**Kick-off: 30 litre folding crop sprayer**

Growers and spray contractors want to treat small, wet or steep fields that a tractor can't enter. We will build them a battery-powered six-rotor spraying drone with folding arms. It sells through our dealers, who also repair it with hand tools.

**Work**
- Carry 30 L (30 kg) of spray and empty the tank within 5 minutes, over a swath of at least 7 m.
- Follow the ground, sense obstacles and give the pilot a forward view.
- Hover with a full tank on 8.4 kW, for at least 6 minutes on 80% of one battery.
- Land under control, tank full, after one motor stops.

**Battery, fixed.** Dealers already stock it: 51.8 V, 28 Ah, 9.5 kg, 175 x 111 x 285 mm, 280 A continuous and 560 A for 10 s. The operator must change it by hand.

**Handling**
- At most 42 kg with battery and empty tank, so that two people can lift it.
- Folded, it fits a pickup bed: 1.4 m long, 1.1 m wide, 0.9 m high.
- One person readies it within 5 minutes, without tools.

**Abuse**
- A 3 g landing with a full tank, one side first.
- 50 N sideways on any nozzle that brushes the crop.
- Pesticide, fertiliser, dust, sun, and a hose-down every evening.

**Business**
- 300 aircraft a year.
- Works cost below US$4,500 without battery.
- Tooling for the whole aircraft within US$60,000.
- We are a light machining and sheet-metal shop that assembles aircraft. We have no aluminium welder and won't hire one.

Please come back with a layout, the reasons for it, and an honest list of what still has to be tested.

The designer's answer:

**1. What six rotors must lift**

The mass budget is 27.5 kg of aircraft, 9.5 kg of battery and 30 kg of spray: 67 kg, or 657 N. Each rotor carries 110 N in hover. If a motor stops, the opposite one must also back off to keep balance, so four carry 164 N each. I choose drives with 215 N of peak thrust.

A 3 g landing on one skid puts 67 x 29.4 = 1,970 N on its two legs. With the legs 372 mm apart and the mass centre about 15 mm ahead of their middle, the front one takes 54%, or 1,065 N.

**2. The largest propeller the ring allows**

Ideal hover power falls as the propeller grows. At 914 mm it is √(110³ / (2 x 1.225 x 0.656)) = 0.9 kW per rotor; 762 mm would need 20% more. The rotors stand at x ±950 on the centreline, and at x ±488, y ±845. Neighbours are at least 963 mm apart, which leaves 49 mm between tips.

Direct-drive outrunners save a gearbox. Peak thrust takes 9 N m. Hover takes about 9 x 110/215 = 4.6 N m against 4.5 rated, until the first 1.3 L is sprayed. With four rotors it is 6.9 N m, within the peak rating.

Lift goes from the bell to the head of a 12 mm shaft, then through a circlip into the lower of two 6001 bearings. Its static rating is about 2.4 kN, and about half of that may act along the shaft, against 215 N.

The blades fold on 10 mm steel sleeves. A 75 g blade with its mass centre about 0.2 m out pulls 0.075 x 0.2 x 450² = 3 kN at 4,300 rpm. Clamp and strap share it, so both are 7075.

**3. Tank and battery in line**

A battery lying on the tank would raise the aircraft from 0.77 to 0.85 m and make the operator lift 9.5 kg over wet fillers. I stand it behind the tank instead, in an open-topped cage. If the aircraft tipped over, its 93 N would slide out, so a strap with a cam buckle holds it down, hooked under both rails. With the pumps in front, the centre of mass lies about 15 mm ahead of the middle when full and 25 mm behind when empty. The rotors trim that.

**4. A frame without welds or large moulds**

A moulded carbon body would be lighter, but its tools and hand lay-up work against the cost and tooling limits. I bolt 41.3 mm high aluminium box tubes between laser-cut plates. Spacers keep the bolts from crushing the tubes. A rear arm at peak thrust puts 215 x 0.704 = 151 N m into its stub, about 58 MPa at the bolt holes.

Carbon is kept for the arms, 40 x 36 mm tube. The six weigh 1.05 kg; aluminium of that size would weigh 1.8 kg.

**5. Two ways to fold**

The rear side arms reach 651 mm beyond their pins, more than the 551 mm that a pin under the arm would stand above the floor, so they can't fold down. The side arms swing level instead: the front pair 90° back, the rear pair 100° forward. With about 2 kg at its end, a folded side arm puts 2 x 9.81 x 0.6 = 12 N m on its pin in a 1 g jolt, and the pin's friction holds only about 6. So four loose straps come in the box, and one ties each side arm to the frame.

The nose and tail arms reach only 528 mm. They hang down, 23 mm clear of the floor, and their weight keeps them there. Swung sideways they would stick out 60 mm past the folded side arms and need holding.

**6. A lock that hands can close**

A toggle latch is quicker, but it pulls on one side and needs adjusting. I use a ribbed union nut, M52 x 2, that draws the arm's face against its root. With grease (friction 0.08), 10 N m gives 10 / (0.0003 + 0.0043) = 2.2 kN. At the face's 24.8 mm radius that holds 54 N m. The rear arm sees 64 N m in full hover and 125 N m at peak, so the nut's close bore must splint the rest. A sprung ball clicks in 32 flutes and keeps the nut from shaking loose.

**7. Spray into the downwash**

A wide boom would be one more thing to fold. I hang two nozzles under each rotor and let the downwash spread the spray. Twelve nozzles at about 0.58 L/min give 7 L/min at 3 bar. Two bought diaphragm pumps, 8 L/min open flow each, feed them through a flow meter. Tips clear the floor by at least 205 mm.

A snagged side nozzle bends its 19 mm stem by 50 x 0.297 = 15 N m, or 53 MPa.

**8. Legs that dealers can replace**

Four 25.4 x 1.6 mm tubes splay 16.5° to a track of about 0.6 m. They are screwed into sockets, so one bent leg is one spare part. With no help from the cross-brace, the 1,065 N case gives 152 N m at the socket's mouth: 226 MPa, and 9 MPa more from the push along the tube, against about 240 MPa yield for 6061-T6.

**9. Current, hoses and wash water**

The battery feeds a board in the rear box, and links through the left rail feed one in front. Each board serves three motors. Leads run inside the arms, with a slack coil for the fold and rubber bushes at the tube ends. Hoses run outside, in clips, where a leak shows. Seals shut each controller's plug chamber, and the motor's cooling air passes outside it.

With 15% losses, full thrust on all six motors would draw about 550 A, past the plug's 500 A. So while all six run, the flight controller caps each at 190 N, which draws 550 x (190/215)^1.5 = 457 A.

**Making it at 300 a year**

- Rails, stubs, legs and stems: stock tube, sawn and drilled in jigs.
- Plates, the cage's sheets and brackets: laser-cut 2.28 mm 5052, with one gauge to stock.
- Hinge parts, shafts and nipples: turned, then milled where needed.
- Motor mounts, leg sockets and lock nuts: slices of their own extrusions, whose dies are cheap.
- Yokes, tees, clips and sockets: small mouldings, used in multiples.
- Tank: rotomoulded, since a blow mould would cost too much for 300.
- Canopies: one formed shape, used at both ends.
- Bought: motor cores, controllers, propeller blades, carbon tubes, pumps, valves, nozzles, radars, camera, avionics, straps and caps.

**Assembly and service**

1. Bolt rails, stubs and hinge roots between the plates.
2. Add pumps, valves and camera, then landing gear, radars and battery cage.
3. Pin each arm's socket to its root and screw the lock nut on; then bond in the tube, already built up with its drive, lamp and nozzle drop.
4. Fit boards, avionics and canopies.
5. Lower the tank in, fix its four screws and connect the hoses.
6. Fit propellers and battery, and buckle the battery's strap.

A motor comes off its mount by four screws outside the housing. A power board comes out through a hatch under the canopy. A broken arm tube is bonded in, so dealers change the whole arm: they drive out its hinge pin and undo its leads and hose.

**Check against the brief**

- 30 L: estimated at 31.7 L to the filler lip; to be tested by filling.
- Emptying in 5 minutes: 30/7 = 4.3 minutes; to be tested with the pumps at pressure.
- Swath of 7 m: to be tested.
- Ground following, obstacle sensing, forward view: two radars and a camera are fitted; to be tested, as the nose arm's nozzle drop hangs in the camera's view.
- 8.4 kW hover: missed by the sum, and to be tested. Scaled from the peak rating, the shafts alone take 8.9 kW with a full tank, or 10.5 kW from the battery with 15% losses. Blades and motors must be chosen anew to lift 110 N on at most 8.4 / 6 = 1.4 kW each from the battery; larger blades would need longer arms, which cost folded length and mass.
- 6 minutes: 8.3 at 8.4 kW, 6.6 at 10.5 kW; to be tested.
- One motor out: four give 860 N against 657 N, but control isn't shown. Neighbours spin opposite ways, so the four can't correct tilt along the stopped arm without also turning the aircraft. Rearranged spins would cure this for only some of the motors, so the flight controller must give up heading; that has to be worked out, then tested.
- Battery: fits, with 1 mm play each side, and lifts out by hand once its strap and plug are off.
- 42 kg: 37 kg by budget; to be weighed.
- Folded size: met, at 1.22 x 0.96 x 0.77 m against 1.4 x 1.1 x 0.9 m.
- Ready in 5 minutes: no tools needed; time to be tested, as each nut takes about ten turns, four arm straps must come off and the battery's must be buckled.
- 3 g landing: to be tested. The leg tubes reach 235 of about 240 MPa on a budgeted mass, which is too close: they need a thicker wall. Their sockets, the rails' walls at the bolts and the moulded tees are unproven, and must be worked out first.
- 50 N on a nozzle: the stems hold, at 60 MPa against 240 with the inner nozzle's 50 x 0.18 = 9 N m of twist; the moulded sockets, yokes and nozzle bodies are to be tested.
- Chemicals, dust, sun and hose-down: to be tested. Ammonium fertiliser cracks brass, so the nozzle nipples, the tank fittings, the nuts of both and the flow meter's barbs must become stainless steel.
- Cost and tooling: not costed; quotes for the parts and for every mould and die are needed before release. Stock tube, one sheet gauge, the rotomoulded tank and small moulds serve them.

Weak spots, and what must change:
- The motor feeds have no fuses. A short could start a fire, so each needs one on its board, rated for peak current and the battery's short circuit; the boards may grow, but must still pass their hatches.
- In full hover the side arms' joints outgrow their nuts' grip of 54 N m: the rear ones see 64 N m, and the front ones, 0.509 m from their rotors, 110 x 0.509 = 56 N m. A load test to 1.5 x 125 = 188 N m and a fatigue test must prove the splint before flight.

The model that follows doesn't yet have the new drives, the motor fuses, the thicker legs or the stainless fittings. All hold up its release, and so do the quotes, the proof of the side arms' joints and of the landing gear, and control with one motor out. With the new drives, the cap on thrust must be worked out anew.

design.py (build123d, millimetres) builds the pieces and their assembly, and ends with product, the parts list, where each made piece names the folder of its shop programs. Its other words: bodies: what moves as one, the first standing still; joins: how the copies of a body hold; joints: a tree, each at 0 in the pose drawn; stops: copies that meet at the end of a range; couples: gears, screws, belts and cables; followers: pushed along until they touch; cables: drawn only; order: each copy with the way it comes from, and how far; show: about six seconds of the product at work; carries: the load of its use; yearly: how many are made in a year; spec: the ratings, loads, sizes and flows of such a product; drives: what moves each axis; tools: tool points with their payload; balances: it walks, flies, swims or balances. Part 1 of 5:

FILE: design.py
"""Six-rotor 30 litre crop sprayer with folding arms. The nose is +x."""

import functools
import math
from collections import defaultdict, namedtuple

from build123d import *


X, Y, Z = Vector(1, 0, 0), Vector(0, 1, 0), Vector(0, 0, 1)
UP = (Align.CENTER, Align.CENTER, Align.MIN)
DOWN = (Align.CENTER, Align.CENTER, Align.MAX)
BOTH = (1, -1)
CLEAR = {3: 3.4, 4: 4.5, 5: 5.5, 6: 6.6, 2.9: 3.2, 4.2: 4.5}  # clearance holes
PILOT = {3: 2.5, 4: 3.3, 5: 4.2, 6: 5, 2.9: 2.3, 4.2: 3.3}  # tap drills, and pilots of tapping screws
MOULD_DRAFT = 1
CORE_DRAFT = 0.6
SOCKET_PLAY = 0.25  # of a tube in a moulded socket

# Frame
ARM_Z = 565
BEAM_H, BEAM_WALL, BEAM_R = 41.275, 1.6, 2
SHEET_T, SHEET_R = 2.28, 2.5
BEAM_Z0, BEAM_Z1 = ARM_Z - BEAM_H / 2, ARM_Z + BEAM_H / 2
FLOOR_Z, DECK_TOP = BEAM_Z0 - SHEET_T, BEAM_Z1 + SHEET_T
RAIL_W, RAIL_L, RAIL_Y = 25.4, 690, 141.7
RAIL_IN, RAIL_OUT = RAIL_Y - RAIL_W / 2, RAIL_Y + RAIL_W / 2
RAIL_BOLTS_X, RAIL_BOLT_Y = (264, 330), RAIL_Y - 2
SPACER_D, SPACER_WALL, SPACER_HOLE = 7.938, 1.2, 8.1  # a spacer keeps each bolt from crushing its rail or stub
SPACER_L, UPRIGHT_SPACER_L = 24, BEAM_H - BEAM_WALL
Grommet = namedtuple("Grommet", "hole bore d flange panel")
PLATE_GROMMET, RAIL_GROMMET = Grommet(30, 24, 35, 2.2, 2), Grommet(25, 19, 30, 2, 1.5)
RAIL_PORT_X, RAIL_PORT_Z, RAIL_LOOM_Z = 296, 567, 574  # the looms run inside the rails, so whatever enters a rail is sleeved or has a closed, round end
RIVET_D, RIVET_HOLE, RIVET_L, RIVET_HEAD_D, RIVET_HEAD_T, RIVET_BULB_D = 4.8, 4.9, 9, 9.5, 1.8, 6.6  # closed-end blind rivet, as set
RivetNut = namedtuple("RivetNut", "hole d length head_d head_t neck_d neck_l depth")
RIVET_NUT = RivetNut(5, 4.9, 12, 8, 0.8, 3.7, 4, 10)  # M3, closed end
Clinch = namedtuple("Clinch", "hole d height")
CLINCH, CLINCH_SHANK = {3: Clinch(4.2, 6.3, 1.5), 4: Clinch(5.4, 7.9, 2)}, 0.9  # self-clinching nuts
PLATE_EDGE = [(290, RAIL_OUT), (345, 186), (382, 180), (404, 152), (418, 112)]
FLOOR_X0, DECK_X0, PLATE_NOSE_X, PLATE_LIP_X, PLATE_LIP_Y = 240, 232, 418, 432, 28
PLATE_CORNER_R = 3
BULKHEAD_LEG, BULKHEAD_PLAY, BULKHEAD_SCREW_X, BULKHEAD_SCREWS_Y = 12.7, 0.2, 237.5, (-95, 0, 95)  # it shuts the power bay toward tank and battery
SEAL_X, SEAL_T, SEAL_L = 397, 10, 92  # foam shuts the bay between centre arm and stub
FLOOR_LOOM, DECK_LOOM = (296, 98), (377, 48)  # grommet holes
WINDOW_L, WINDOW_W, WINDOW_AHEAD = 94, 134, 9  # the power board comes out through the deck, and fingers reach its plugs
HATCH_L, HATCH_W, HATCH_SCREW = 102, 156, (30, 73)
TAB_Y, TAB_W, TAB_DROP = 72, 18, 34  # the deck's tabs take the canopy's nose screws
STUB_W, STUB_START = 47.625, -80
STUB_BOLTS_U, STUB_BOLT_V = (-66, 0), 17.5

# Arms
SIDE_ORIGIN, SIDE_ANGLE, SIDE_REACH = (378, 150), 81, 704
CENTRE_REACH = 950
PIVOT_U = {"centre": 477, "front": 181, "rear": 108}
FOLD = {"centre": 90, "front": 90, "rear": 100}  # a front arm stops outside the folded rear arm's blades
TUBE_D, TUBE_BORE, TUBE_HOLE_PLAY = 40, 36, 0.2  # the screws that pin a tube are blunt, and end within its wall
LEAD_BUSH_D, LEAD_BUSH_BORE, LEAD_BUSH_T = 36.5, 14, 6  # in both ends of a tube, it keeps the lead off all edges

# Arm hinge: x runs along the arm from the pin, y toward the folding side, z along the pin
# The sleeve is a greased union nut: it screws onto the root, and its flat shoulder draws the socket's face against the root's.
PIN_Y, PIN_D, PIN_L, PIN_WALL, PIN_SLOT, PIN_LEAD = 14, 8, 32, 1.5, 1, 1.8
BUSH_D, BUSH_L, BUSH_GRIP = 10, 15, 0.03  # the spring pin grips the bush with about 6 N m, which brakes a falling arm; a jolt can overcome it, so a loose strap, not drawn, ties each folded side arm to the frame
COLLAR_D, COLLAR_X0, COLLAR_X1 = 56, -41, -37
LOCK_D, LOCK_PITCH, LOCK_X1, LOCK_TRAVEL = 52, 2, -16, 52  # M52 x 2
LOCK_RELIEF_D, LOCK_RELIEF_W = 49, 3
SLEEVE_LAND, LAND_PLAY = 49.6, 0.08
NOSE_D, NOSE_X, NOSE_LEAD, NOSE_TAPER = SLEEVE_LAND - LAND_PLAY, 14, 4, 15  # the taper leads the sleeve on
CHEEK_Y, CHEEK_BEVEL = 13, 30  # the socket's face swings past the bevel
ROOT_BORE, ROOT_WAY, ROOT_STEP_X = 30, 22, -18
PLUG_L, PLUG_PLAY, PLUG_R = 40, 0.3, 3
PLUG_SCREWS_X, PLUG_SCREW_Y = (-50, -72), 17.5
SHANK_X0, SHANK_W, SHANK_BOLTS_X, SHANK_BOLT_Z = -86, 50, (-52, -78), 19.5
TONGUE_T, TONGUE_PLAY, EYE_R, HEEL = 16, 0.16, 8.5, 9.3  # folded, the heel lies flat on the bottom of the fork
SHOULDER_X = 18
SOCKET_TAIL_D, SOCKET_END, SOCKET_BORE, TUBE_STOP_X = 45, 92, 40.2, 27
SOCKET_WAY, SOCKET_WAY_Y, SOCKET_WAY_BREAK = 18, -5, 1  # the leads pass beside the tongue
DETENT_X, DETENT_D, DETENT_L, DETENT_SUNK, DETENT_PRESS, DETENT_BALL, DETENT_STROKE = 21.5, 6, 15, 0.5, 0.03, 5, 1.6
FLUTES, FLUTE_R, FLUTE_DEPTH = 32, 2.6, 0.5  # on its last turns the sleeve's fluted neck clicks over a sprung ball, so it can't shake loose
LOCK_RING_BORE, LOCK_CORD, LOCK_CORD_ROOM, LOCK_GROOVE_W, LOCK_RING_Z = 44.5, 1.5, 1.2, 2, 61.5  # it keeps spray out, and its drag holds the sleeve slid back
SLEEVE_X0, SLEEVE_L, SLEEVE_THREAD_L, SLEEVE_LAND_Z = -35, 64, 24, 28
SLEEVE_BORE, SLEEVE_NECK = 50, 45.1  # the thread's crests pass over the nose, the neck slides on the socket's tail
SLEEVE_D, SLEEVE_CORE_D, SLEEVE_RIBS, SLEEVE_RIB_W = 58, 55.5, 16, 5
SLEEVE_TAPER_L, SLEEVE_TAIL_D = 8, 52
TUBE_SCREW_X = SLEEVE_X0 + SLEEVE_L + LOCK_TRAVEL + 3.8  # the screws' heads stop the sleeve
CHAMFER = 0.5

# Motor mount: the origin is where the rotor's axis crosses the arm's
MOUNT_X0, MOUNT_X1, MOUNT_TOP = -96, 38, 45
MOUNT_BORE, MOUNT_RING_R = 40.2, 23
BOX_Y, BOX_Z0, BOX_WALL = 30, 14, 2
BOX_WAIST_Z, BOX_WAIST_R, BOX_R = 9, 7, 10  # the box swells out of the ring
FLANGE_Y, FLANGE_T, FLANGE_R, FLANGE_BLEND_R = 39, 3.2, 46, 8
CHAMBER_Z0, CHAMBER_Z1, CHAMBER_FLAT_Y, CHAMBER_KNEE_Y = 22.6, MOUNT_TOP - FLANGE_T, 9, 17
SLIT, EAR_Y, EAR_Z, CLAMP_Z = 2, 7.5, -35, -29
DROP_X, DROP_SCREW_GAP = {"centre": -68, "side": -30}, 22
KEEL_X0, KEEL_X1, KEEL_ROOT_Z = -86, 22, -23.2  # the clamp's ears run out in a slant at both ends
TAIL_Y = 23.5  # under the controller's head the box tapers in to the ring
TUBE_END_X, TUBE_PIN_X, LENS_PIN_X = -32, -44, 30
LEAD_X0, LEAD_WINDOW, LEAD_SLOT, LEAD_R = -28, (59, 30), (42, 22), 8  # the plugs are reached through the flange, the supply comes up through the web
SUPPLY_SOCKETS, PHASE_SOCKETS, SIGNAL_SOCKETS = [(7, 27.5), (-7, 27.5)], [(9, 36), (0, 36), (-9, 36)], [(0, 27.5), (17, 30)]  # y, z on the controller's tail
CORE_D, SIGNAL_D = 5, (3, 2.5)  # a silicone core of 6 mm2; the throttle and lamp leads
# Three seals, the end plug and the lens shut the plugs and the lamp board in: under the motor, across the box at the controller's tail, and in the clamp's slit
POD_SEAL_FLOOR, POD_SEAL_RIM, POD_SEAL_SQUEEZE, COLLAR_SQUEEZE = 1.2, 3.4, 0.7, 0.3
ESC_SEAL_T, ESC_SEAL_GAP, ESC_SEAL_SQUEEZE, SLIT_SEAL_H, SLIT_SEAL_L = 4, 1.5, 0.7, 3, 76
MOTOR_SCREW = (22, 34.5)
ESC_HEAD_X0, ESC_HEAD_X1, ESC_TOP, ESC_TAIL_X, ESC_SCREW = -91, -55, 57, -34, (-44, 32)
END_PLUG_L, END_PLUG_R, END_PLUG_EDGE_R, END_PLUG_WALL = 12, 62, 4, 2.1  # the pod's round nose
END_PLUG_LIP, END_PLUG_RIB_T, END_PLUG_RIBS_Z = 3, 1.2, (28, 36)  # two ribs reach into the box and centre it
LENS_D, LENS_L, LENS_WALL, LENS_SPIGOT_D, LENS_SPIGOT_L = 42, 12, 2.4, 39.8, 13
LENS_BOSS_D, LENS_BOSS_L, LENS_TAB_W, LENS_TAB_DROP, LENS_TAB_L = 24, 17, 17, 36, 9
LAMP_BOARD_D, BOARD_T, LAMP_SEAT_D, LAMP_SEAT_Z = 34.4, 1.6, 31, -2

# Motor: z from the mount's top
MOTOR_D, MOTOR_H = 104, 42
BASE_T, BASE_RECESS_D, BASE_RECESS_H = 7, 72, 3.5
BOSS_D, BOSS_TOP, STACK_SEAT_D = 36, 33, 44
BEARING_D, BEARING_BORE, BEARING_W, BEARING_LAND_D = 28, 12, 8, 24.5  # 6001
BEARING_RING_D, BEARING_SEAT_D, BEARINGS_Z = 17.1, 27.98, (5, 25)
BEARING_GAP, BEARING_SPACER_BORE, BEARING_SPACER_D, SHIM_D = BEARINGS_Z[1] - BEARINGS_Z[0] - BEARING_W, 12.1, 16.5, 18  # a spacer between the inner rings keeps the pressing force off the balls
BASE_LEAD_R, BASE_LEAD_D, BASE_LEADS = 27, 7, (19, 0, -19)
BASE_VENT_R, BASE_VENT_D, BASE_VENTS = 42, 10, (-32, -16, 0, 16, 32, 82, 98)  # and as many opposite
FOOT_CORNER = (15, 28)  # the base stands on four feet, and air comes in between them
STATOR_D, STACK_Z0, STACK_H, SLOTS = 96, 12, 16, 36
COIL_R0, COIL_R1, COIL_OVER = 33, 46, 3.5
RING_Z0, RING_Z1, YOKE_BORE, MAGNET_BORE, MAGNETS = 7.6, 36.5, 101, 97, 42
CAP_WEB_Z, CAP_CHAMFER, CAP_SKIRT_Z, CAP_SKIRT_BORE = 34, 1.5, 30, 95  # the magnet ring is glued on the skirt
FAN_SLOTS, FAN_R, FAN_W, FAN_TOP = 18, 36, 9.525, 40.4  # the lands between the slots are vanes: they draw air through the coils and throw it out at the rim
SHAFT_D, SHAFT_PRESS_D, SHAFT_END_Z, SHAFT_HEAD_D, SHAFT_HEAD_H = 12, 12.04, 2, 16, 2.5
CLIP_GROOVE_D, CLIP_GROOVE_W, CLIP_T = 11.5, 1.1, 1  # DIN 471 12 x 1

# Propeller: z from the bell's top
PROP_D, BLADE_PIVOT = 914, 33
HUB_W, HUB_T, HUB_EAR_W, HUB_EAR_L, HUB_FILLET = 30, 3.5, 37, 30, 5
HUB_BOSS_D, HUB_BOSS_H, HUB_SCREW = 28, 11, (9, 13)
WASHER_D, WASHER_T, THRUST_T, BLADE_BOLT_L, BOLT_SINK_D, BOLT_SINK_H = 24, 0.8, 1, 25, 11, 1.5
# A disc spring presses the blade between its washers with 160 to 235 N over the scatter of the stack, which gives it 0.4 N m of friction
SPRING_D, SPRING_T, SPRING_FREE, SPRING_FITTED, SPRING_SEAT_D, SPRING_SEAT_H = 20, 0.5, 1.15, 0.8, 20.5, 0.5
PIVOT_D, PIVOT_BORE, PIVOT_SEAT, PIVOT_PLAY, PIVOT_CHAMFER = 10, 6.1, 1, 0.02, 0.3  # the blade turns on a steel sleeve, which the bolt clamps between hub and strap
BLADE_ROOT_D, BLADE_ROOT_T, BLADE_SHANK_L = 30, 8, 24
SPRING_Z = HUB_BOSS_H - SPRING_SEAT_H
WASHER_Z = SPRING_Z + SPRING_FITTED + THRUST_T
BLADE_Z = WASHER_Z + WASHER_T + BLADE_ROOT_T / 2
STRAP_W, STRAP_T, STRAP_RIB_W, STRAP_RIB_T = 24, 3, 14, 5
STRAP_Z = WASHER_Z + 2 * WASHER_T + BLADE_ROOT_T
PIVOT_L = STRAP_Z - SPRING_Z + 2 * PIVOT_SEAT
WASHER_BORE = PIVOT_D + 0.2
# At even steps from the shank to the tip: leading edge, trailing edge, pitch, thickness
BLADE_X0, BLADE_X1 = 18, PROP_D / 2 - BLADE_PIVOT
BLADE_ROWS = [(13, -13, 0, 7), (17, -22, 13, 6.5), (21, -34, 20, 5.5), (23, -40, 21, 4.8), (22, -38, 18, 4.4), (20, -34, 16, 4.1), (19, -31, 15, 3.9), (17, -27, 13, 3.7),
              (16, -24, 12, 3.4), (15, -21, 11, 3.1), (14, -18, 10, 2.8), (12, -16, 9, 2.5), (11, -13, 8, 2.2), (9, -11, 8, 1.9), (6, -7, 7, 1.5)]
BLADE_AHEAD, BLADE_BACK = 145, 143.7  # how far a blade swings before it meets the strap or the other boss

# Nozzle drops
STEM_D, STEM_WALL = 19.05, 1.2
STEM_L = {"centre": 142, "side": 177}
DROP_PLATE_L, DROP_PLATE_W, DROP_PLATE_T, DROP_LUG_T, DROP_LUG_H, DROP_PLAY = 36, 28, 3.5, 5, 12.5, 0.3
LIMITER_D, LIMITER_BORE, LIMITER_SEAT = 8, 4.3, 7.9  # the clamp screws bear on metal sleeves in the lug
DROP_SOCKET_D, DROP_SOCKET_L, DROP_SCREW_IN = 25, 24, 12
YOKE_REACH = {"centre": (95, -95), "side": (105, -180)}
YOKE_W, YOKE_H, YOKE_WALL, YOKE_FALL, YOKE_FLAT = 15, 19, 2.5, 25, 14
YOKE_RIB_T, YOKE_RIB_PITCH = 1.3, 16  # slanted ribs keep the channel from twisting
YOKE_SOCKET_D, YOKE_SOCKET_H, YOKE_SEAT_Z = 26, 46, 23  # z from the fork's underside
YOKE_BOSS_D, YOKE_BOSS_ABOVE, YOKE_BOSS_BELOW, NOZZLE_HOLE = 17, 20, 18, 10.2
NIPPLE_AF, NIPPLE_L, NIPPLE_BORE, NIPPLE_THREAD, NIPPLE_PITCH, NIPPLE_THREAD_L = 14.287, 13, 4.8, 10, 1, 8
NIPPLE_NOSE_D, NIPPLE_NOSE_L, NIPPLE_CORD = 6, 0.95, 1.2  # each nose holds an O-ring and meets the fitting's floor, so its length alone sets the squeeze
NIPPLE_NUT_AF, NIPPLE_NUT_T, NOZZLE_THREAD_L = 14, 3, 10
NOZZLE_L, NOZZLE_D, VALVE_D, VALVE_REACH = 42, 19, 27, 32
TIP_CAP_D, TIP_CAP_H, TIP_CAP_WINGS = 28, 23, 38
HOSE_D, SUCTION_D = 8, 12
CLIP_W, CLIP_WALL, CLIP_PLAY, CLIP_SLIT, CLIP_EAR_T, CLIP_EAR_L = 7, 1.6, 0.2, 1.3, 2, 7
ARM_CLIP_DROP, ARM_CLIPS_X = 34, {"centre": (-365, -230), "side": (-410, -130)}
STEM_CLIP_REACH, STEM_CLIP_Z, BRANCH_D, BRANCH_L = 28, {"centre": 72, "side": 98}, 13, 40

# Canopy: the front one, in the frame's coordinates
CANOPY_Z0, CANOPY_WALL, CANOPY_DRAFT, CANOPY_R = 545, 2, 3, 5
CANOPY_NOSE_X, CANOPY_SIDE_Y = 443, 165
CANOPY_PLAN = [(249, 66, 14), (240, 84, 14), (240, 131, 25), (204, CANOPY_SIDE_Y, 12), (268, CANOPY_SIDE_Y, 25), (341, 242, 30), (432, 132, 22), (CANOPY_NOSE_X, 88, 22)]  # x, y, corner radius
# At even steps toward the nose: the crown's height, then y and z of the crease that bounds it and of the valley where the wing begins
ROOF_X0, ROOF_STEP = 195, 44
ROOF_ROWS = [(670, 140, 654, 172, 632), (670, 134, 654, 167, 632), (669, 126, 653, 158, 631), (664, 117, 649, 146, 629), (656, 106, 644, 133, 626), (644, 93, 635, 118, 621), (627, 78, 622, 101, 613)]
CREASE_R, WING_SLOPE, WING_Y = 10, 12, 255
SKIRT_X0 = 246
SIDE_NOTCH_W, SIDE_NOTCH_Z, SIDE_NOTCH_U, NOSE_NOTCH_W, NOSE_NOTCH_Z = 61, 597, (0, 90), 62, 597
PANEL_W, PANEL_H, PANEL_R, PANEL_Z, PANEL_DEPTH = 130, 17, 5, 611, 0.7  # the shallow panel over the centre arm
CANOPY_SCREW_X, CANOPY_SCREW_Z, NOSE_SCREW_Z, CANOPY_PAD_T, CANOPY_SPACER_L = 255, 552, 562, 1.5, 7.5

# Tank: its mould parts across the frame, through all three necks; the polyethylene shrinks away from the walls, so they need no draft
TANK_X, TANK_WALL, TANK_TOP, TANK_BOTTOM = 72, 3, 729, 266
SHOULDER_PLAN = [(176, 63), (164, 87), (164, 134), (125, 173)]  # a quarter, from the tank's middle; a ledge stands out of each end
SHOULDER_CORNER_R, SHOULDER_R, SEAT_R, WAIST_R = 30, 14, 6, 3
TUCK_Z, TUCK_ANGLE, TUCK_R = 626, 25, 120  # all round, the shoulder curves in toward the rails
SLOPE_TOP_Y, SLOPE_ANGLE, ROOF_R = 99, 37.5, 22
LEDGE_X, LEDGE_Y, LEDGE_DEPTH, LEDGE_R = 139, 68, 14, 15  # the ledge lies a step below the roof
DUCT_R, DUCT_H, DUCT_BLEND_R = 20, 8, 6  # a duct on the roof leads its air to the necks
BELLY_X0, BELLY_X1, BELLY_Y, BELLY_CORNER, BELLY_CORNER_R, BELLY_R = -65, 185, 126, 26, 24, 19  # the front corners clear the leg bolts
CHANNEL_Y, CHANNEL_DEPTH, CHANNEL_FLARE = 46, 10, 24
SUMP_Z, SUMP_X, SUMP_Y, SUMP_R = 252, 60, 68, 60  # the floor falls from the sides and the rear to a flat behind the outlets
Neck = namedtuple("Neck", "d pitch depth turns height bore cap_d cap_h ribs")
FILLER_NECK, DRAIN_NECK = Neck(96, 6, 2.5, 1.5, 37, 86, 108, 23, 16), Neck(40, 4, 1.8, 2, 26, 32, 48, 20, 10)  # canister threads DIN 96 and DIN 40
FILLER_U, CONE_H, CONE_ANGLE, NECK_ROOT_R, NECK_LIP_R = 31, 15, 15, 5, 0.8  # a filler stands this far down its slope, on a cone
THREAD_FLANK, THREAD_CREST, THREAD_PLAY, FLANK_PLAY = 25, 0.2, 0.5, 0.1  # the crest's width is a share of the pitch
DRAIN_X, DRAIN_Y = 119, -36
LID_T, LID_WALL, LID_RIM, LID_RIM_H, BREATHER_D, BREATHER_L = 3, 2.7, 3, 0.8, 14, 6
GASKET_T, GASKET_W, GASKET_SQUEEZE, GASKET_PLAY = 2, 8, 0.45, 0.3  # the cap's thread keeps the gasket in
PORT_THREAD, PORT_PITCH = 13.16, 1.337  # G1/4
PORT_D, PORT_STUD_PITCH, PORT_HOLE, PORT_H, PORT_FLANGE_D, PORT_FLANGE_T = 20, 1.5, 20.5, 10, 29, 3  # bulkhead fitting, M20 x 1.5; it goes in through a filler
PORT_SEAL_T, PORT_SEAL_SQUEEZE, PORT_NUT_AF, PORT_NUT_T = 2, 0.4, 24, 5
OUTLET_Y, OUTLET_Z, LEVEL_Y = 24, 290, 46
DIP_D, STRAINER_D, STRAINER_L, STRAINER_X = 10, 11, 30, 66  # a dip hose leads from each outlet to a strainer in the sump; both go in through the fitting
TANK_SCREWS_X, TANK_SCREW_Z = (-22, 132), 553
WELL_D, WELL_FLANGE_D, WELL_BULGE_D, WELL_L, WELL_DEPTH = 9.6, 14, 10.3, 17, 15  # closed-end well nut M5: it swells behind the wall and seals, and its flange pads the rail

# Battery and cage
BATTERY_X, BATTERY_L, BATTERY_W, BATTERY_H = -166.5, 111, 175, 285
POST_W, POST_L, POST_X, POST_Y, POST_THREAD_L = 7.938, 231, 49, 93.5, 10
RUNG_D, RUNG_L, RUNGS_Z = 6.35, 2 * POST_X - POST_W, (372, 470)
CAGE_Z0, CAGE_L, CAGE_W, CAGE_R, CAGE_PLAY, CAGE_WINDOW_R = BEAM_Z1 - POST_L - SHEET_T, 107, 197, 4, 1, 8
CAGE_FRAME_L, CAGE_TOP_L, CAGE_TOP_Y, CAGE_WING_Y, CAGE_RIVET_X, CAGE_SLOT, CAGE_SLOT_Y = 129, 84, 151, 126, 26, (56, 16), 112  # the top frame's wings lie on the rails
TRAY_SLOT, TRAY_SLOTS_Y, TRAY_HOLE_D = (60, 10), (-62, -38, 38, 62), 34
TRAY_LIP_W, TRAY_LIP_H = 156, 13  # a lip at each end keeps the battery's foot
BATTERY_PAD_D, BATTERY_PAD_T, BATTERY_POST, BATTERY_POST_H = 15, 3, 24, 6
BATTERY_Z = CAGE_Z0 + SHEET_T + BATTERY_PAD_T  # the battery stands 230 deep in its cage, and thrust only ever presses it down
PLUG_X, PLUG_Z, PLUG_SCREW_GAP, PLUG_PLATE_H, PLUG_PLATE_SCREW_Z = 14, 512, 44, 44, 16

# Landing gear
LEG_X, LEG_SPLAY, LEG_D, GEAR_WALL = 186, 16.5, 25.4, 1.6
SKID_D, SKID_L, BRACE_D, BRACE_Z = 22.225, 624, 15.875, 195
FOOT_D, FOOT_BORE, FOOT_L, FOOT_END, FOOT_TAPER_L = 32, 21.5, 38, 4, 13
LEG_AXIS_L = (BEAM_Z0 - FOOT_D / 2) / math.cos(math.radians(LEG_SPLAY))
BRACE_U = (BEAM_Z0 - BRACE_Z) / math.cos(math.radians(LEG_SPLAY))
BRACE_Y = RAIL_Y + BRACE_U * math.sin(math.radians(LEG_SPLAY))
LEG_HEAD_L, LEG_HEAD_W, LEG_HEAD_Z, UPSTAND_T, UPSTAND_H, LEG_BOLT_X = 44, 35, -14, 4, 34, 10
SADDLE_PLAY, SADDLE_LEAD = 0.2, 1  # the head straddles the rail
LEG_BOLTS_X = [e * LEG_X + k * LEG_BOLT_X for e in BOTH for k in BOTH]
LEG_SOCKET_D, LEG_SOCKET_FLATS, LEG_SOCKET_Z, LEG_SCREWS_Z = 33, 31, -50, (-24, -41)
Tee = namedtuple("Tee", "run branch run_od branch_od angle length reach seat")
SKID_TEE = Tee(SKID_D, LEG_D, 30, 29.6, 90, 36, 48, SKID_D / 2)
BRACE_TEE = Tee(LEG_D, BRACE_D, 31, 21.5, 90 - LEG_SPLAY, 36, 42, 16)
SPINE_TEE = Tee(BRACE_D, BRACE_D, 22, 21, 90, 30, 34, BRACE_D / 2)
TEE_PAD_D, TEE_PAD_H, TEE_SCREW_IN, TEE_BORE_START, SHELL_PLAY = 9, 0.6, 10, 4, 0.06

# Radars, pumps, camera and boards
VOLTS = 51.8
RADAR_Y, RADAR_W, RADAR_T, RADAR_SCREW_GAP = -136, 68, 20, 50
RADAR_PLATE_X0, RADAR_PLATE_X1, RADAR_PLATE_W, RADAR_BEND_X, RADAR_LEAN, RADAR_FACE_L = -30, 38, 108, 68, 15, 76  # x from the brace
RADAR_CLAMP_L, RADAR_CLAMP_WALL, RADAR_CLAMP_Y, RADAR_CLAMP_SCREW_X, RADAR_CLAMP_DROP = 18, 3, 44, 16, 12
RADAR_CLAMP_END, RADAR_SLIT_Y, TERRAIN_X, OBSTACLE_U = 22, -5, 4, 42
PUMP_WEB_X, PUMP_WEB_Z0, PUMP_WEB_W, PUMP_FLANGE_X, PUMP_FLANGE_SCREWS = 262, 398, 256, 240, [(250, y) for y in (-105, -35, 35, 105)]
PUMP_Y, PUMP_Z, PUMP_SCREW, PUMP_AXIS_X, PUMP_PORT_Z, PUMP_PORT_X = 85, 460, (36, 20), 37, 48, 10
PUMP_D, PUMP_MOTOR_Z, PUMP_TIE_Y, PUMP_HEAD_W, PUMP_HEAD_X, PUMP_LID_X, PUMP_HEAD_Z, PUMP_TOP = 58, -60, 35, 58, 58, 64, 56, 68
PUMP_LID_SCREWS = [(0, 50), (23, 36), (-23, 36), (21, 5), (-21, 5)]
METER_Z, METER_SCREW_Y, METER_AXIS_X, METER_L, METER_D, METER_T, METER_LUG = 424, 13, 10, 96, 46, 28, 18
CAMERA_WEB_X, CAMERA_Z, CAMERA_W, CAMERA_H, CAMERA_L, CAMERA_SCREW_Y = 370, 498, 104, 36, 32, 28
HANGER_X, VALVE_X, REAR_VALVE_X, HANGER_Y, CAMERA_FLANGE_X, CAMERA_WEB_W = 384, 342, 360, 32, 392, 82
MANIFOLD_Z, MANIFOLD_REACH, MANIFOLD_H, MANIFOLD_D, MANIFOLD_CAP_D, MANIFOLD_CAP_Z = -68, 27, 82, 44, 52, (-36, -52)
AERIAL_U, AERIAL_L = 75, 90
SMA_D, SMA_PITCH, SMA_HOLE, SMA_L, SMA_ENGAGED, SMA_PIN_D, SMA_PIN_L = 6.35, 0.706, 6.5, 11, 4, 0.9, 2.5  # SMA, 1/4-36 UNS
SMA_BODY, SMA_TAIL_D, SMA_TAIL_L, SMA_NUT_AF, SMA_NUT_T = 9, 3.5, 16, 8, 2  # a right-angle bulkhead jack on the coax, inside the stub
POWER_X, POWER_L, POWER_W, POWER_T, POWER_HOLE, STANDOFF_H, STANDOFF_D = 296, 70, 130, 2, (29, 59), 10, 4.2
BOARD_TOP, INPUT_X, INPUT_Y, OUTPUT_X, OUTPUT_Y = FLOOR_Z + STANDOFF_H + POWER_T, 11, 50, 15, 29  # terminals, from the board's middle
OUTPUT_GAP, OUTPUT_H = 14, 6.5  # a pair of screw terminals for each motor controller, 85 A
TAP_X, THROTTLE_IN, POWER_R, POWER_HOLE_D = -27, (28, 48.5), 3, 3.2
TERMINAL_W, TERMINAL_H, TERMINAL_PINS, TERMINAL_PITCH, TERMINAL_HOLE = 13, 10.5, 5, 2.54, 1.475  # press-fit terminals, M6, 250 A
Module = namedtuple("Module", "x y length width height z", defaults=(DECK_TOP,))
CONTROLLER, POWER_MODULE, CAN_HUB = Module(POWER_X, 0, 72, 48, 23, DECK_TOP + SHEET_T), Module(POWER_X, -104, 50, 40, 16), Module(POWER_X, 106, 70, 46, 16)
RECEIVER, POSITIONER = Module(373, -117, 40, 46, 14), Module(388, 0, 40, 40, 14)
STAND_H, STAND_D, STAND_FOOT_D = 28, 8, 24  # it lifts the compass away from the motor leads

Drilling = namedtuple("Drilling", "at along d depth tap ream pitch", defaults=(0, 0, 0))
Arm = namedtuple("Arm", "name kind azimuth roll spin blades")  # roll turns the hinge to its folding side; spin 1 is anticlockwise
ARMS = [
    Arm("nose", "centre", 0, -90, 1, 87),
    Arm("front left", "front", SIDE_ANGLE, 0, -1, -23),
    Arm("rear left", "rear", 180 - SIDE_ANGLE, 180, 1, 23),
    Arm("tail", "centre", 180, -90, -1, 94),
    Arm("rear right", "rear", 180 + SIDE_ANGLE, 0, 1, -31),
    Arm("front right", "front", 360 - SIDE_ANGLE, 180, -1, 35),
]


def sin(degrees):
    return math.sin(math.radians(degrees))


def cos(degrees):
    return math.cos(math.radians(degrees))


def tan(degrees):
    return math.tan(math.radians(degrees))


def corners(a, b):
    return [(i * a, j * b) for i in BOTH for j in BOTH]


def both_sides(half):
    """A whole outline from its half at positive y."""
    return [*half, *((x, -y) for x, y in reversed(half))]


def facing(point, axis=Z):
    return Location(Plane(point, z_dir=axis))


def spot(place, *point):
    return (place * Pos(*point)).position


def way(place, direction):
    return spot(place, *direction) - place.position


def drop_kind(arm):
    return "centre" if arm.kind == "centre" else "side"


def reach(kind):
    return CENTRE_REACH if kind == "centre" else SIDE_REACH


def arm_place(arm):
    x, y = (0, 0) if arm.kind == "centre" else (math.copysign(SIDE_ORIGIN[0], cos(arm.azimuth)), math.copysign(SIDE_ORIGIN[1], sin(arm.azimuth)))
    return Pos(x, y, ARM_Z) * Rot(0, 0, arm.azimuth)


def outline(points, plane=Plane.XY, radius=0):
    clockwise = sum(a[0] * b[1] - a[1] * b[0] for a, b in zip(points, [*points[1:], points[0]])) < 0
    with BuildSketch(plane) as sketch:
        with BuildLine():
            Polyline(*(points[::-1] if clockwise else points), close=True)
        make_face()
        if radius:
            fillet(sketch.vertices(), radius)
    return sketch.sketch


def turned(profile):
    """Revolves a profile of (radius, z) about z."""
    revolve(outline(profile, Plane.XZ), Axis.Z)


def rod(start, axis, d, length, mode=Mode.ADD, end_d=None):
    with Locations(facing(start, axis)):
        if end_d:
            Cone(d / 2, end_d / 2, length, align=UP, mode=mode)
        else:
            Cylinder(d / 2, length, align=UP, mode=mode)


def block(x0, x1, y0, y1, z0, z1, mode=Mode.ADD):
    with Locations(((x0 + x1) / 2, (y0 + y1) / 2, (z0 + z1) / 2)):
        Box(abs(x1 - x0), abs(y1 - y0), abs(z1 - z0), mode=mode)


def drill(holes):
    for hole in holes:
        rod(hole.at, hole.along, hole.tap or hole.ream or hole.d, hole.depth, Mode.SUBTRACT)


def bent_strip(points, plane):
    """The edge of a bent sheet, from the corners of its middle line."""
    middle = [Vector(*point) for point in points]
    normals = [Z.cross(b - a).normalized() for a, b in zip(middle, middle[1:])]
    mitres = [(a + b) / (1 + a.dot(b)) for a, b in zip([normals[0], *normals], [*normals, normals[-1]])]
    sides = {k: [point + mitre * (k * SHEET_T / 2) for point, mitre in zip(middle, mitres)] for k in BOTH}
    with BuildSketch(plane) as sketch:
        add(outline([(p.X, p.Y) for p in [*sides[1], *reversed(sides[-1])]]))
        for corner, (a, b) in enumerate(zip(normals, normals[1:]), 1):
            inner = math.copysign(1, a.cross(b).Z)
            for side, radius in (inner, SHEET_R), (-inner, SHEET_R + SHEET_T):
                fillet(sketch.vertices().sort_by_distance(sides[side][corner])[0], radius)
    return sketch.sketch


# ---------------------------------------------------------------- frame

def box_tube(width, x0, x1):
    with BuildSketch(Plane.YZ.offset(x0)) as section:
        RectangleRounded(width, BEAM_H, BEAM_R)
        RectangleRounded(width - 2 * BEAM_WALL, BEAM_H - 2 * BEAM_WALL, BEAM_R - BEAM_WALL, mode=Mode.SUBTRACT)
    extrude(section.sketch, x1 - x0)


SPACER_WALLS = (1, SPACER_HOLE), (-1, CLEAR[5])  # a spacer goes in through one wall and stands on the other


def rail_holes(side):
    """The origin is the rail's middle; side is the sign of y on its outer face."""
    out, top = side * RAIL_W / 2, BEAM_H / 2
    return [
        *(Drilling((e * x, side * (RAIL_BOLT_Y - RAIL_Y), k * top), -k * Z, d, 4) for x in RAIL_BOLTS_X for e in BOTH for k, d in SPACER_WALLS),
        *(Drilling((x, -k * out, 0), k * side * Y, d, 4) for x in LEG_BOLTS_X for k, d in SPACER_WALLS),
        *(Drilling((x, k * out, TANK_SCREW_Z - ARM_Z), -k * side * Y, d, 4) for x in TANK_SCREWS_X for k, d in SPACER_WALLS),
        *(Drilling((e * CANOPY_SCREW_X, out, CANOPY_SCREW_Z - ARM_Z), -side * Y, RIVET_NUT.hole, 4) for e in BOTH),
        *(Drilling((BATTERY_X + k * CAGE_RIVET_X, 0, top), -Z, RIVET_HOLE, 4) for k in BOTH),
        *(Drilling((e * RAIL_PORT_X, -out, RAIL_PORT_Z - ARM_Z), side * Y, RAIL_GROMMET.hole, 4) for e in BOTH),
    ]


def rail(side):
    with BuildPart() as part:
        box_tube(RAIL_W, -RAIL_L / 2, RAIL_L / 2)
        drill(rail_holes(side))
    return part.part


def make_left_rail():
    return rail(1)


def make_right_rail():
    return rail(-1)


def spacer(length):
    return ring(SPACER_D - 2 * SPACER_WALL, SPACER_D, length)


def make_cross_spacer():
    return spacer(SPACER_L)


def make_upright_spacer():
    return spacer(UPRIGHT_SPACER_L)


def stub_holes(kind):
    top = BEAM_H / 2
    holes = [Drilling((u, k * STUB_BOLT_V, face * top), -face * Z, d, 4) for u in STUB_BOLTS_U for k in BOTH for face, d in SPACER_WALLS]
    holes += [Drilling((PIVOT_U[kind] + x, k * PLUG_SCREW_Y, top), -Z, CLEAR[4], BEAM_H) for x in PLUG_SCREWS_X for k in BOTH]
    return holes + [Drilling((AERIAL_U, 0, -top), Z, SMA_HOLE, 4)] * (kind == "front")


def stub(kind):
    with BuildPart() as part:
        box_tube(STUB_W, STUB_START, PIVOT_U[kind] + COLLAR_X0)
        drill(stub_holes(kind))
    return part.part


def make_front_stub():
    return stub("front")


def make_rear_stub():
    return stub("rear")


FRAME_BOLTS = [
    *((x, k * RAIL_BOLT_Y) for x in RAIL_BOLTS_X for k in BOTH),
    *((PIVOT_U["centre"] + x, k * SHANK_BOLT_Z) for x in SHANK_BOLTS_X for k in BOTH),
    *(tuple(spot(arm_place(arm), u, k * STUB_BOLT_V, 0))[:2] for arm in ARMS if arm.kind == "front" for u in STUB_BOLTS_U for k in BOTH),
]
STANDOFFS = [(POWER_X + x, y) for x, y in corners(*POWER_HOLE)]
FLOOR_NUTS = {"rear": [(REAR_VALVE_X, k * HANGER_Y) for k in BOTH], "front": [*PUMP_FLANGE_SCREWS, *((x, k * HANGER_Y) for x in (HANGER_X, VALVE_X) for k in BOTH)]}
FLOOR_HOLES = [Drilling((x, y, 0), Z, d, 6) for points, d in (*((nuts, CLINCH[4].hole) for nuts in FLOOR_NUTS.values()), (STANDOFFS, STANDOFF_D)) for x, y in points]


def box_plate(x0, loom):
    with BuildSketch() as plate:
        add(outline(both_sides([(x0, RAIL_OUT), *PLATE_EDGE, (PLATE_NOSE_X, PLATE_LIP_Y), (PLATE_LIP_X, PLATE_LIP_Y)]), radius=PLATE_CORNER_R))
        with Locations(*FRAME_BOLTS):
            Circle(CLEAR[5] / 2, mode=Mode.SUBTRACT)
        with Locations(loom, (loom[0], -loom[1])):
            Circle(PLATE_GROMMET.hole / 2, mode=Mode.SUBTRACT)
    return plate.sketch


def make_floor_plate():
    with BuildPart() as part:
        extrude(box_plate(FLOOR_X0, FLOOR_LOOM), SHEET_T, dir=Z)
        drill(FLOOR_HOLES)
    return part.part


def skirt_inset(z):
    return (z - CANOPY_Z0) * tan(CANOPY_DRAFT)


TAB_X = CANOPY_NOSE_X - skirt_inset(NOSE_SCREW_Z) - CANOPY_WALL - CANOPY_PAD_T
HATCH_SCREWS = [(POWER_X + x, y) for x, y in corners(*HATCH_SCREW)]
DECK_HOLES = [*(Drilling((TAB_X, k * TAB_Y, NOSE_SCREW_Z - BEAM_Z1), -X, CLINCH[3].hole, 6) for k in BOTH), *(Drilling((x, y, 0), Z, CLINCH[3].hole, 6) for x, y in HATCH_SCREWS)]


def make_deck_plate():
    middle = SHEET_T / 2
    with BuildPart() as part:
        with BuildSketch():
            add(box_plate(DECK_X0, DECK_LOOM))
            with Locations((POWER_X + WINDOW_AHEAD, 0)):
                RectangleRounded(WINDOW_L, WINDOW_W, 6, mode=Mode.SUBTRACT)
            with Locations(*((BULKHEAD_SCREW_X, y) for y in BULKHEAD_SCREWS_Y)):
                Circle(CLEAR[2.9] / 2, mode=Mode.SUBTRACT)
        extrude(amount=SHEET_T, dir=Z)
        for k in BOTH:
            tab = bent_strip([(PLATE_NOSE_X - 1, middle), (TAB_X - middle, middle), (TAB_X - middle, SHEET_T - TAB_DROP)], Plane.XZ.offset(k * TAB_Y))
            extrude(tab, TAB_W / 2, both=True)
        drill(DECK_HOLES)
    return part.part


def make_deck_hatch():
    with BuildPart() as part:
        with BuildSketch():
            with Locations((WINDOW_AHEAD, 0)):
                RectangleRounded(HATCH_L, HATCH_W, 6)
            with Locations(*corners(*HATCH_SCREW)):
                Circle(CLEAR[3] / 2, mode=Mode.SUBTRACT)
        extrude(amount=SHEET_T)
    return part.part


BULKHEAD_X, BULKHEAD_L = DECK_X0 + BULKHEAD_LEG, 2 * (RAIL_IN - BULKHEAD_PLAY)
BULKHEAD_HOLES = [Drilling((y, BULKHEAD_X - BULKHEAD_SCREW_X, 0), Z, PILOT[2.9], 4) for y in BULKHEAD_SCREWS_Y]


def make_bulkhead():
    """An angle along x with its corner on the axis; the short leg lies under the deck."""
    with BuildPart() as part:
        section = [(0, 0), (BULKHEAD_LEG, 0), (BULKHEAD_LEG, BEAM_WALL), (BEAM_WALL, BEAM_WALL), (BEAM_WALL, BEAM_H), (0, BEAM_H)]
        extrude(outline(section, Plane.YZ), BULKHEAD_L / 2, both=True)
        drill(BULKHEAD_HOLES)
    return part.part


def make_bay_seal():
    """As squeezed between floor and deck."""
    with BuildPart() as part:
        Box(SEAL_T, SEAL_L, BEAM_H, align=(Align.MIN, Align.CENTER, Align.MIN))
    return part.part


# ---------------------------------------------------------------- canopy

def roof_section(x, crown, crease_y, crease_z, valley_y, valley_z):
    half = [(crease_y, crease_z), (valley_y, valley_z), (WING_Y, valley_z - (WING_Y - valley_y) * tan(WING_SLOPE)), (WING_Y, CANOPY_Z0 - 60)]
    with BuildSketch(Plane.YZ.offset(x)) as section:
        with BuildLine():
            ThreePointArc(half[0], (0, crown), (-crease_y, crease_z))
            Polyline(*((-y, z) for y, z in half), *reversed(half))
        make_face()
        fillet(section.vertices().filter_by(lambda v: abs(v.X) < WING_Y - 1), CREASE_R)
    return section.sketch


def roof_sections(inset):
    """Lowered so far that the wall is even along the fall to the nose."""
    for k, (crown, crease_y, crease_z, valley_y, valley_z) in enumerate(ROOF_ROWS):
        before, after = max(k - 1, 0), min(k + 1, len(ROOF_ROWS) - 1)
        drop = inset * math.hypot(1, (ROOF_ROWS[after][0] - ROOF_ROWS[before][0]) / (after - before) / ROOF_STEP)
        aside = inset * tan(WING_SLOPE) * 2
        yield roof_section(ROOF_X0 + k * ROOF_STEP, crown - drop, crease_y - aside, crease_z - drop, valley_y - aside, valley_z - inset)


@functools.cache
def canopy_body(inset=0.0, below=0.0):
    """The canopy as a solid; inset by the wall, it has the forming tool's shape."""
    plan = [*CANOPY_PLAN, *((x, -y, r) for x, y, r in reversed(CANOPY_PLAN))]
    with BuildPart() as part:
        with BuildSketch(Plane.XY.offset(CANOPY_Z0 - below)) as rim:
            add(outline([p[:2] for p in plan]))
            for x, y, r in plan:
                fillet(rim.vertices().sort_by_distance((x, y, 0))[0], r)
            if inset or below:
                offset(amount=below * tan(CANOPY_DRAFT) - inset)
        extrude(amount=135 + below, taper=CANOPY_DRAFT)
        loft(list(roof_sections(inset)), mode=Mode.INTERSECT)
    return part.part


@functools.cache
def canopy_solid(inset=0.0, below=0.0):
    body = canopy_body(inset, below)
    skirt = [e for f in body.faces() if f.bounding_box().min.Z < CANOPY_Z0 + 1 for e in f.edges()]
    return body.fillet(CANOPY_R - inset, [e for e in skirt if e.bounding_box().min.Z > CANOPY_Z0 + 20])


END_WALL_X, END_WALL_Y = 262, 150

CANOPY_HOLES = [
    *(Drilling((CANOPY_SCREW_X, k * (CANOPY_SIDE_Y + 1), CANOPY_SCREW_Z), -k * Y, CLEAR[3], 6) for k in BOTH),
    *(Drilling((CANOPY_NOSE_X + 1, k * TAB_Y, NOSE_SCREW_Z), -X, CLEAR[3], 6) for k in BOTH),
]


PANEL = Plane((CANOPY_NOSE_X - skirt_inset(PANEL_Z), 0, PANEL_Z), x_dir=Y, z_dir=(cos(CANOPY_DRAFT), 0, sin(CANOPY_DRAFT)))


def make_canopy():
    with BuildPart() as part:
        add(canopy_solid())
        add(canopy_solid(CANOPY_WALL, 10), mode=Mode.SUBTRACT)
        # The inner end stands on the deck, the skirt hangs over the rails.
        block(200, SKIRT_X0, -WING_Y, WING_Y, 500, DECK_TOP, Mode.SUBTRACT)
        block(200, END_WALL_X, -END_WALL_Y, END_WALL_Y, 500, DECK_TOP, Mode.SUBTRACT)
        block(420, 460, -NOSE_NOTCH_W / 2, NOSE_NOTCH_W / 2, 500, NOSE_NOTCH_Z, Mode.SUBTRACT)
        for arm in ARMS[1], ARMS[5]:
            with Locations(arm_place(arm) * Pos(sum(SIDE_NOTCH_U) / 2, 0, SIDE_NOTCH_Z - ARM_Z)):
                Box(SIDE_NOTCH_U[1] - SIDE_NOTCH_U[0], SIDE_NOTCH_W, 100, align=DOWN, mode=Mode.SUBTRACT)
        with BuildSketch(PANEL.offset(-PANEL_DEPTH)):
            RectangleRounded(PANEL_W, PANEL_H, PANEL_R)
        extrude(amount=2 * PANEL_DEPTH, mode=Mode.SUBTRACT)
        drill(CANOPY_HOLES)
    return part.part


# ---------------------------------------------------------------- arm hinges

PIN_HOLE = Drilling((0, PIN_Y, NOSE_D / 2), -Z, PIN_D, NOSE_D)
PLUG_W, PLUG_H = STUB_W - 2 * BEAM_WALL - PLUG_PLAY, BEAM_H - 2 * BEAM_WALL - PLUG_PLAY
SIDE_ROOT_HOLES = [PIN_HOLE, *(Drilling((x, y, k * (BEAM_H / 2 - BEAM_WALL)), -k * Z, PILOT[4], BEAM_H / 2, tap=4)
                               for x in PLUG_SCREWS_X for y in (PLUG_SCREW_Y, -PLUG_SCREW_Y) for k in BOTH)]
CENTRE_ROOT_HOLES = [PIN_HOLE, *(Drilling((x, BEAM_H / 2, k * SHANK_BOLT_Z), -Y, CLEAR[5], BEAM_H) for x in SHANK_BOLTS_X for k in BOTH)]
FRONT_ROOT, SIDE_ROOT = ((kind, COLLAR_X0 - PLUG_L, PLUG_W, PLUG_H, SIDE_ROOT_HOLES) for kind in ("front", "rear"))  # they differ in the fork's bottom, which is the stop
CENTRE_ROOT = ("centre", SHANK_X0, BEAM_H, SHANK_W, CENTRE_ROOT_HOLES)
FORK_W, FORK_IN = TONGUE_T + TONGUE_PLAY, 10

# Profiles of turned pieces are (radius, place along the axis).
ROOT_OUTSIDE = [(NOSE_D / 2 - NOSE_LEAD * tan(NOSE_TAPER), NOSE_X), (NOSE_D / 2, NOSE_X - NOSE_LEAD), (NOSE_D / 2, LOCK_X1 + (LOCK_D - NOSE_D) / 2), (LOCK_D / 2, LOCK_X1),
                (LOCK_D / 2, COLLAR_X1), (COLLAR_D / 2, COLLAR_X1), (COLLAR_D / 2, COLLAR_X0)]
ROOT_MOUTH = [(ROOT_WAY / 2 + 1, NOSE_X), (ROOT_WAY / 2, NOSE_X - 1)]


def root_inside(tail_x):
    return [(ROOT_BORE / 2 + 1, tail_x), (ROOT_BORE / 2, tail_x + 1), (ROOT_BORE / 2, ROOT_STEP_X - 4), (ROOT_WAY / 2, ROOT_STEP_X)]


def lengthwise(profile, mode=Mode.ADD):
    """Revolves a profile of (radius, x) about x."""
    revolve(outline([(x, r) for r, x in profile]), Axis.X, mode=mode)


def fork_plane(kind):
    """The bottom of the fork, flat against the folded arm's heel."""
    lean = FOLD[kind] - 90
    return Plane((0, PIN_Y, 0), x_dir=(-sin(lean), cos(lean), 0), z_dir=(cos(lean), sin(lean), 0)).offset(-HEEL)


def hinge_root(kind, tail_x, tail_w, tail_h, holes):
    bevel = FOLD[kind] - 90 + CHEEK_BEVEL
    with BuildPart() as part:
        with BuildSketch(Plane.YZ.offset(tail_x)):
            RectangleRounded(tail_w, tail_h, PLUG_R)
        extrude(amount=COLLAR_X0 - tail_x)
        chamfer(part.faces().sort_by(Axis.X)[0].edges(), CHAMFER)
        lengthwise([(0, NOSE_X), *ROOT_OUTSIDE, (0, COLLAR_X0)])
        lengthwise([(0, tail_x), *root_inside(tail_x), *reversed(ROOT_MOUTH), (0, NOSE_X)], Mode.SUBTRACT)
        with Locations(facing((COLLAR_X1, 0, 0), X)):
            add(ring(LOCK_RELIEF_D, COLLAR_D, LOCK_RELIEF_W), mode=Mode.SUBTRACT)
        with BuildSketch(fork_plane(kind)):
            with Locations((-FORK_IN, 0)):
                Rectangle(NOSE_D / 2, FORK_W, align=(Align.MIN, Align.CENTER))
        extrude(amount=2 * NOSE_X, mode=Mode.SUBTRACT)
        split(bisect_by=Plane((NOSE_X, CHEEK_Y, 0), z_dir=(cos(bevel), sin(bevel), 0)), keep=Keep.BOTTOM)
        drill(holes)
    return part.part


def make_front_hinge_root():
    return hinge_root(*FRONT_ROOT)


def make_side_hinge_root():
    return hinge_root(*SIDE_ROOT)


def make_centre_hinge_root():
    return hinge_root(*CENTRE_ROOT)


SOCKET_OUTSIDE = [(SOCKET_TAIL_D / 2 - CHAMFER, SOCKET_END), (SOCKET_TAIL_D / 2, SOCKET_END - 3 * CHAMFER), (SOCKET_TAIL_D / 2, SHOULDER_X),
                  (NOSE_D / 2 - CHAMFER, SHOULDER_X), (NOSE_D / 2, SHOULDER_X - CHAMFER), (NOSE_D / 2, NOSE_X)]
SOCKET_INSIDE = [(SOCKET_BORE / 2 + CHAMFER, SOCKET_END), (SOCKET_BORE / 2, SOCKET_END - CHAMFER), (SOCKET_BORE / 2, TUBE_STOP_X), (SOCKET_WAY / 2, TUBE_STOP_X)]
SOCKET_POINT_X = TUBE_STOP_X - CHAMFER - SOCKET_WAY / 2 * tan(20)  # the drill's point stays in the floor
AROUND = Y, Z, -Y, -Z
SOCKET_HOLES = [Drilling(X * TUBE_SCREW_X + side * (SOCKET_TAIL_D / 2), -side, PILOT[4], 6, tap=4) for side in AROUND]
DETENT_SEAT = Drilling((DETENT_X, SOCKET_TAIL_D / 2, 0), -Y, DETENT_D - 0.2, DETENT_SUNK + DETENT_L, ream=DETENT_D - DETENT_PRESS)
TONGUE_Y0, TONGUE_Y1 = PIN_Y - EYE_R, PIN_Y + HEEL


def tongue_outline():
    with BuildSketch() as tongue:
        add(outline([(NOSE_X, TONGUE_Y0), (NOSE_X, TONGUE_Y1), (-EYE_R, TONGUE_Y1), (-EYE_R, TONGUE_Y0)]))
        fillet(tongue.vertices().group_by(Axis.X)[0], EYE_R)
    return tongue.sketch


def make_arm_socket():
    with BuildPart() as part:
        lengthwise([*SOCKET_OUTSIDE, (0, NOSE_X), (0, SOCKET_POINT_X), (SOCKET_WAY / 2, TUBE_STOP_X - CHAMFER), *reversed(SOCKET_INSIDE)])
        rod((NOSE_X, SOCKET_WAY_Y, 0), X, SOCKET_WAY, TUBE_STOP_X - NOSE_X, Mode.SUBTRACT)
        rod((NOSE_X, SOCKET_WAY_Y, 0), X, SOCKET_WAY + 2 * SOCKET_WAY_BREAK, SOCKET_WAY_BREAK, Mode.SUBTRACT, SOCKET_WAY)
        extrude(tongue_outline(), TONGUE_T / 2, both=True)
        rod((0, PIN_Y, -TONGUE_T / 2), Z, BUSH_D, TONGUE_T, Mode.SUBTRACT)
        drill([*SOCKET_HOLES, DETENT_SEAT])
    return part.part


def sleeve_section(bore):
    """Ribbed outside and fluted inside, as extruded."""
    with BuildSketch() as section:
        Circle(SLEEVE_CORE_D / 2)
        with PolarLocations(SLEEVE_CORE_D / 2, SLEEVE_RIBS):
            Rectangle(SLEEVE_RIB_W, SLEEVE_RIB_W)
        Circle(SLEEVE_D / 2, mode=Mode.INTERSECT)
        Circle(bore / 2, mode=Mode.SUBTRACT)
        with PolarLocations(SLEEVE_NECK / 2 + FLUTE_DEPTH - FLUTE_R, FLUTES):
            Circle(FLUTE_R, mode=Mode.SUBTRACT)
    return section.sketch


SLEEVE_TAPER = [(SLEEVE_TAIL_D / 2, SLEEVE_L), (SLEEVE_D / 2 + 0.5, SLEEVE_L - SLEEVE_TAPER_L)]
SLEEVE_INSIDE = [(SLEEVE_BORE / 2, SLEEVE_LAND_Z - 1), (SLEEVE_LAND / 2, SLEEVE_LAND_Z), (SLEEVE_LAND / 2, SHOULDER_X - SLEEVE_X0),
                 (SLEEVE_NECK / 2 + FLUTE_DEPTH, SHOULDER_X - SLEEVE_X0), (SLEEVE_NECK / 2, SHOULDER_X - SLEEVE_X0 + FLUTE_DEPTH)]  # the bevel leads the ball in
LOCK_GROOVE_D = SOCKET_TAIL_D + 2 * LOCK_CORD_ROOM


def make_lock_sleeve():
    """z runs from its mouth."""
    with BuildPart() as part:
        extrude(sleeve_section(SLEEVE_NECK), SLEEVE_L)
        bore = [(LOCK_D / 2, 0), (LOCK_D / 2, SLEEVE_THREAD_L), (SLEEVE_BORE / 2, SLEEVE_THREAD_L), *SLEEVE_INSIDE, (SLEEVE_NECK / 2, SLEEVE_L)]
        revolve(outline([*bore, *SLEEVE_TAPER, (SLEEVE_D / 2 + 0.5, 0)], Plane.XZ), Axis.Z, mode=Mode.INTERSECT)
        rod((0, 0, LOCK_RING_Z - LOCK_GROOVE_W / 2), Z, LOCK_GROOVE_D, LOCK_GROOVE_W, Mode.SUBTRACT)
    return part.part


def make_detent_body():
    """Press-in ball plunger; the origin is the middle of its nose, and its spring isn't drawn"""
    with BuildPart() as part:
        turned([(0, -DETENT_L), (DETENT_D / 2 - CHAMFER, -DETENT_L), (DETENT_D / 2, CHAMFER - DETENT_L), (DETENT_D / 2, 0), (0, 0)])
        rod((0, 0, 0), -Z, DETENT_BALL + 0.06, DETENT_BALL, Mode.SUBTRACT)
    return part.part


def make_detent_ball():
    with BuildPart() as part:
        Sphere(DETENT_BALL / 2)
    return part.part


def tube_length(kind):
    return reach(kind) - PIVOT_U[kind] + TUBE_END_X - TUBE_STOP_X


def arm_tube(kind):
    """Roll-wrapped carbon tube, supplied cut and drilled; x as in the hinge."""
    rotor = reach(kind) - PIVOT_U[kind]
    across = Z if kind == "centre" else Y
    with BuildPart() as part:
        rod((TUBE_STOP_X, 0, 0), X, TUBE_D, tube_length(kind))
        rod((0, 0, 0), X, TUBE_BORE, rotor, Mode.SUBTRACT)
        for side in AROUND:
            rod((TUBE_SCREW_X, 0, 0), side, 4 + TUBE_HOLE_PLAY, TUBE_D, Mode.SUBTRACT)
        rod(X * (rotor + TUBE_PIN_X) - across * TUBE_D, across, 3 + TUBE_HOLE_PLAY, 2 * TUBE_D, Mode.SUBTRACT)
    return part.part


def make_lead_bush():
    return ring(LEAD_BUSH_BORE, LEAD_BUSH_D, LEAD_BUSH_T)


def make_centre_arm_tube():
    return arm_tube("centre")


def make_front_arm_tube():
    return arm_tube("front")


def make_rear_arm_tube():
    return arm_tube("rear")


# ---------------------------------------------------------------- motor mount

CHAMBER = [(s * y, z) for s in BOTH for y, z in [(CHAMBER_FLAT_Y, CHAMBER_Z0), (CHAMBER_KNEE_Y, BOX_Z0 + BOX_WALL), (BOX_Y - BOX_WALL, BOX_Z0 + BOX_WALL), (BOX_Y - BOX_WALL, CHAMBER_Z1)][::s]]
CLAMP_SCREWS_X = sorted(x + k * DROP_SCREW_GAP / 2 for x in DROP_X.values() for k in BOTH)
KEEL_SLANTS = [((KEEL_X0, EAR_Z), (MOUNT_X0, KEEL_ROOT_Z)), ((KEEL_X1, EAR_Z), (MOUNT_X1, KEEL_ROOT_Z))]
TAIL_SLANT = (ESC_HEAD_X1, BOX_Y), (MOUNT_X0, TAIL_Y)
SADDLE_Z = BOX_Z0 + BOX_WALL
MOUNT_HOLES = [
    *(Drilling((x, -EAR_Y, CLAMP_Z), Y, CLEAR[4], EAR_Y - SLIT / 2 + 0.2) for x in CLAMP_SCREWS_X),
    *(Drilling((x, EAR_Y, CLAMP_Z), -Y, PILOT[4], EAR_Y + SLIT / 2, tap=4) for x in CLAMP_SCREWS_X),
    *(Drilling((x, k * MOUNT_RING_R, 0), -k * Y, PILOT[3], 6, tap=3) for x in (TUBE_PIN_X, LENS_PIN_X) for k in BOTH),
    *(Drilling((ESC_SCREW[0], k * BOX_Y, ESC_SCREW[1]), -k * Y, CLEAR[3], 6) for k in BOTH),
]


def chamber_section():
    with BuildSketch() as section:
        add(outline(CHAMBER))
        for corner in CHAMBER:
            fillet(section.vertices().sort_by_distance(corner)[0], 4 if (abs(corner[0]), corner[1]) == (BOX_Y - BOX_WALL, SADDLE_Z) else 1)
    return section.sketch


def box_section():
    swell = BOX_WAIST_Z + BOX_Y - MOUNT_RING_R
    half = [(MOUNT_RING_R, 0), (MOUNT_RING_R, BOX_WAIST_Z), (BOX_Y, swell), (BOX_Y, MOUNT_TOP)]
    with BuildSketch() as section:
        add(outline([*half, *((-y, z) for y, z in reversed(half))]))
        for z, radius in (BOX_WAIST_Z, BOX_WAIST_R), (swell, BOX_R):
            fillet(section.vertices().filter_by(lambda v: abs(v.Y - z) < 0.01), radius)
    return section.sketch
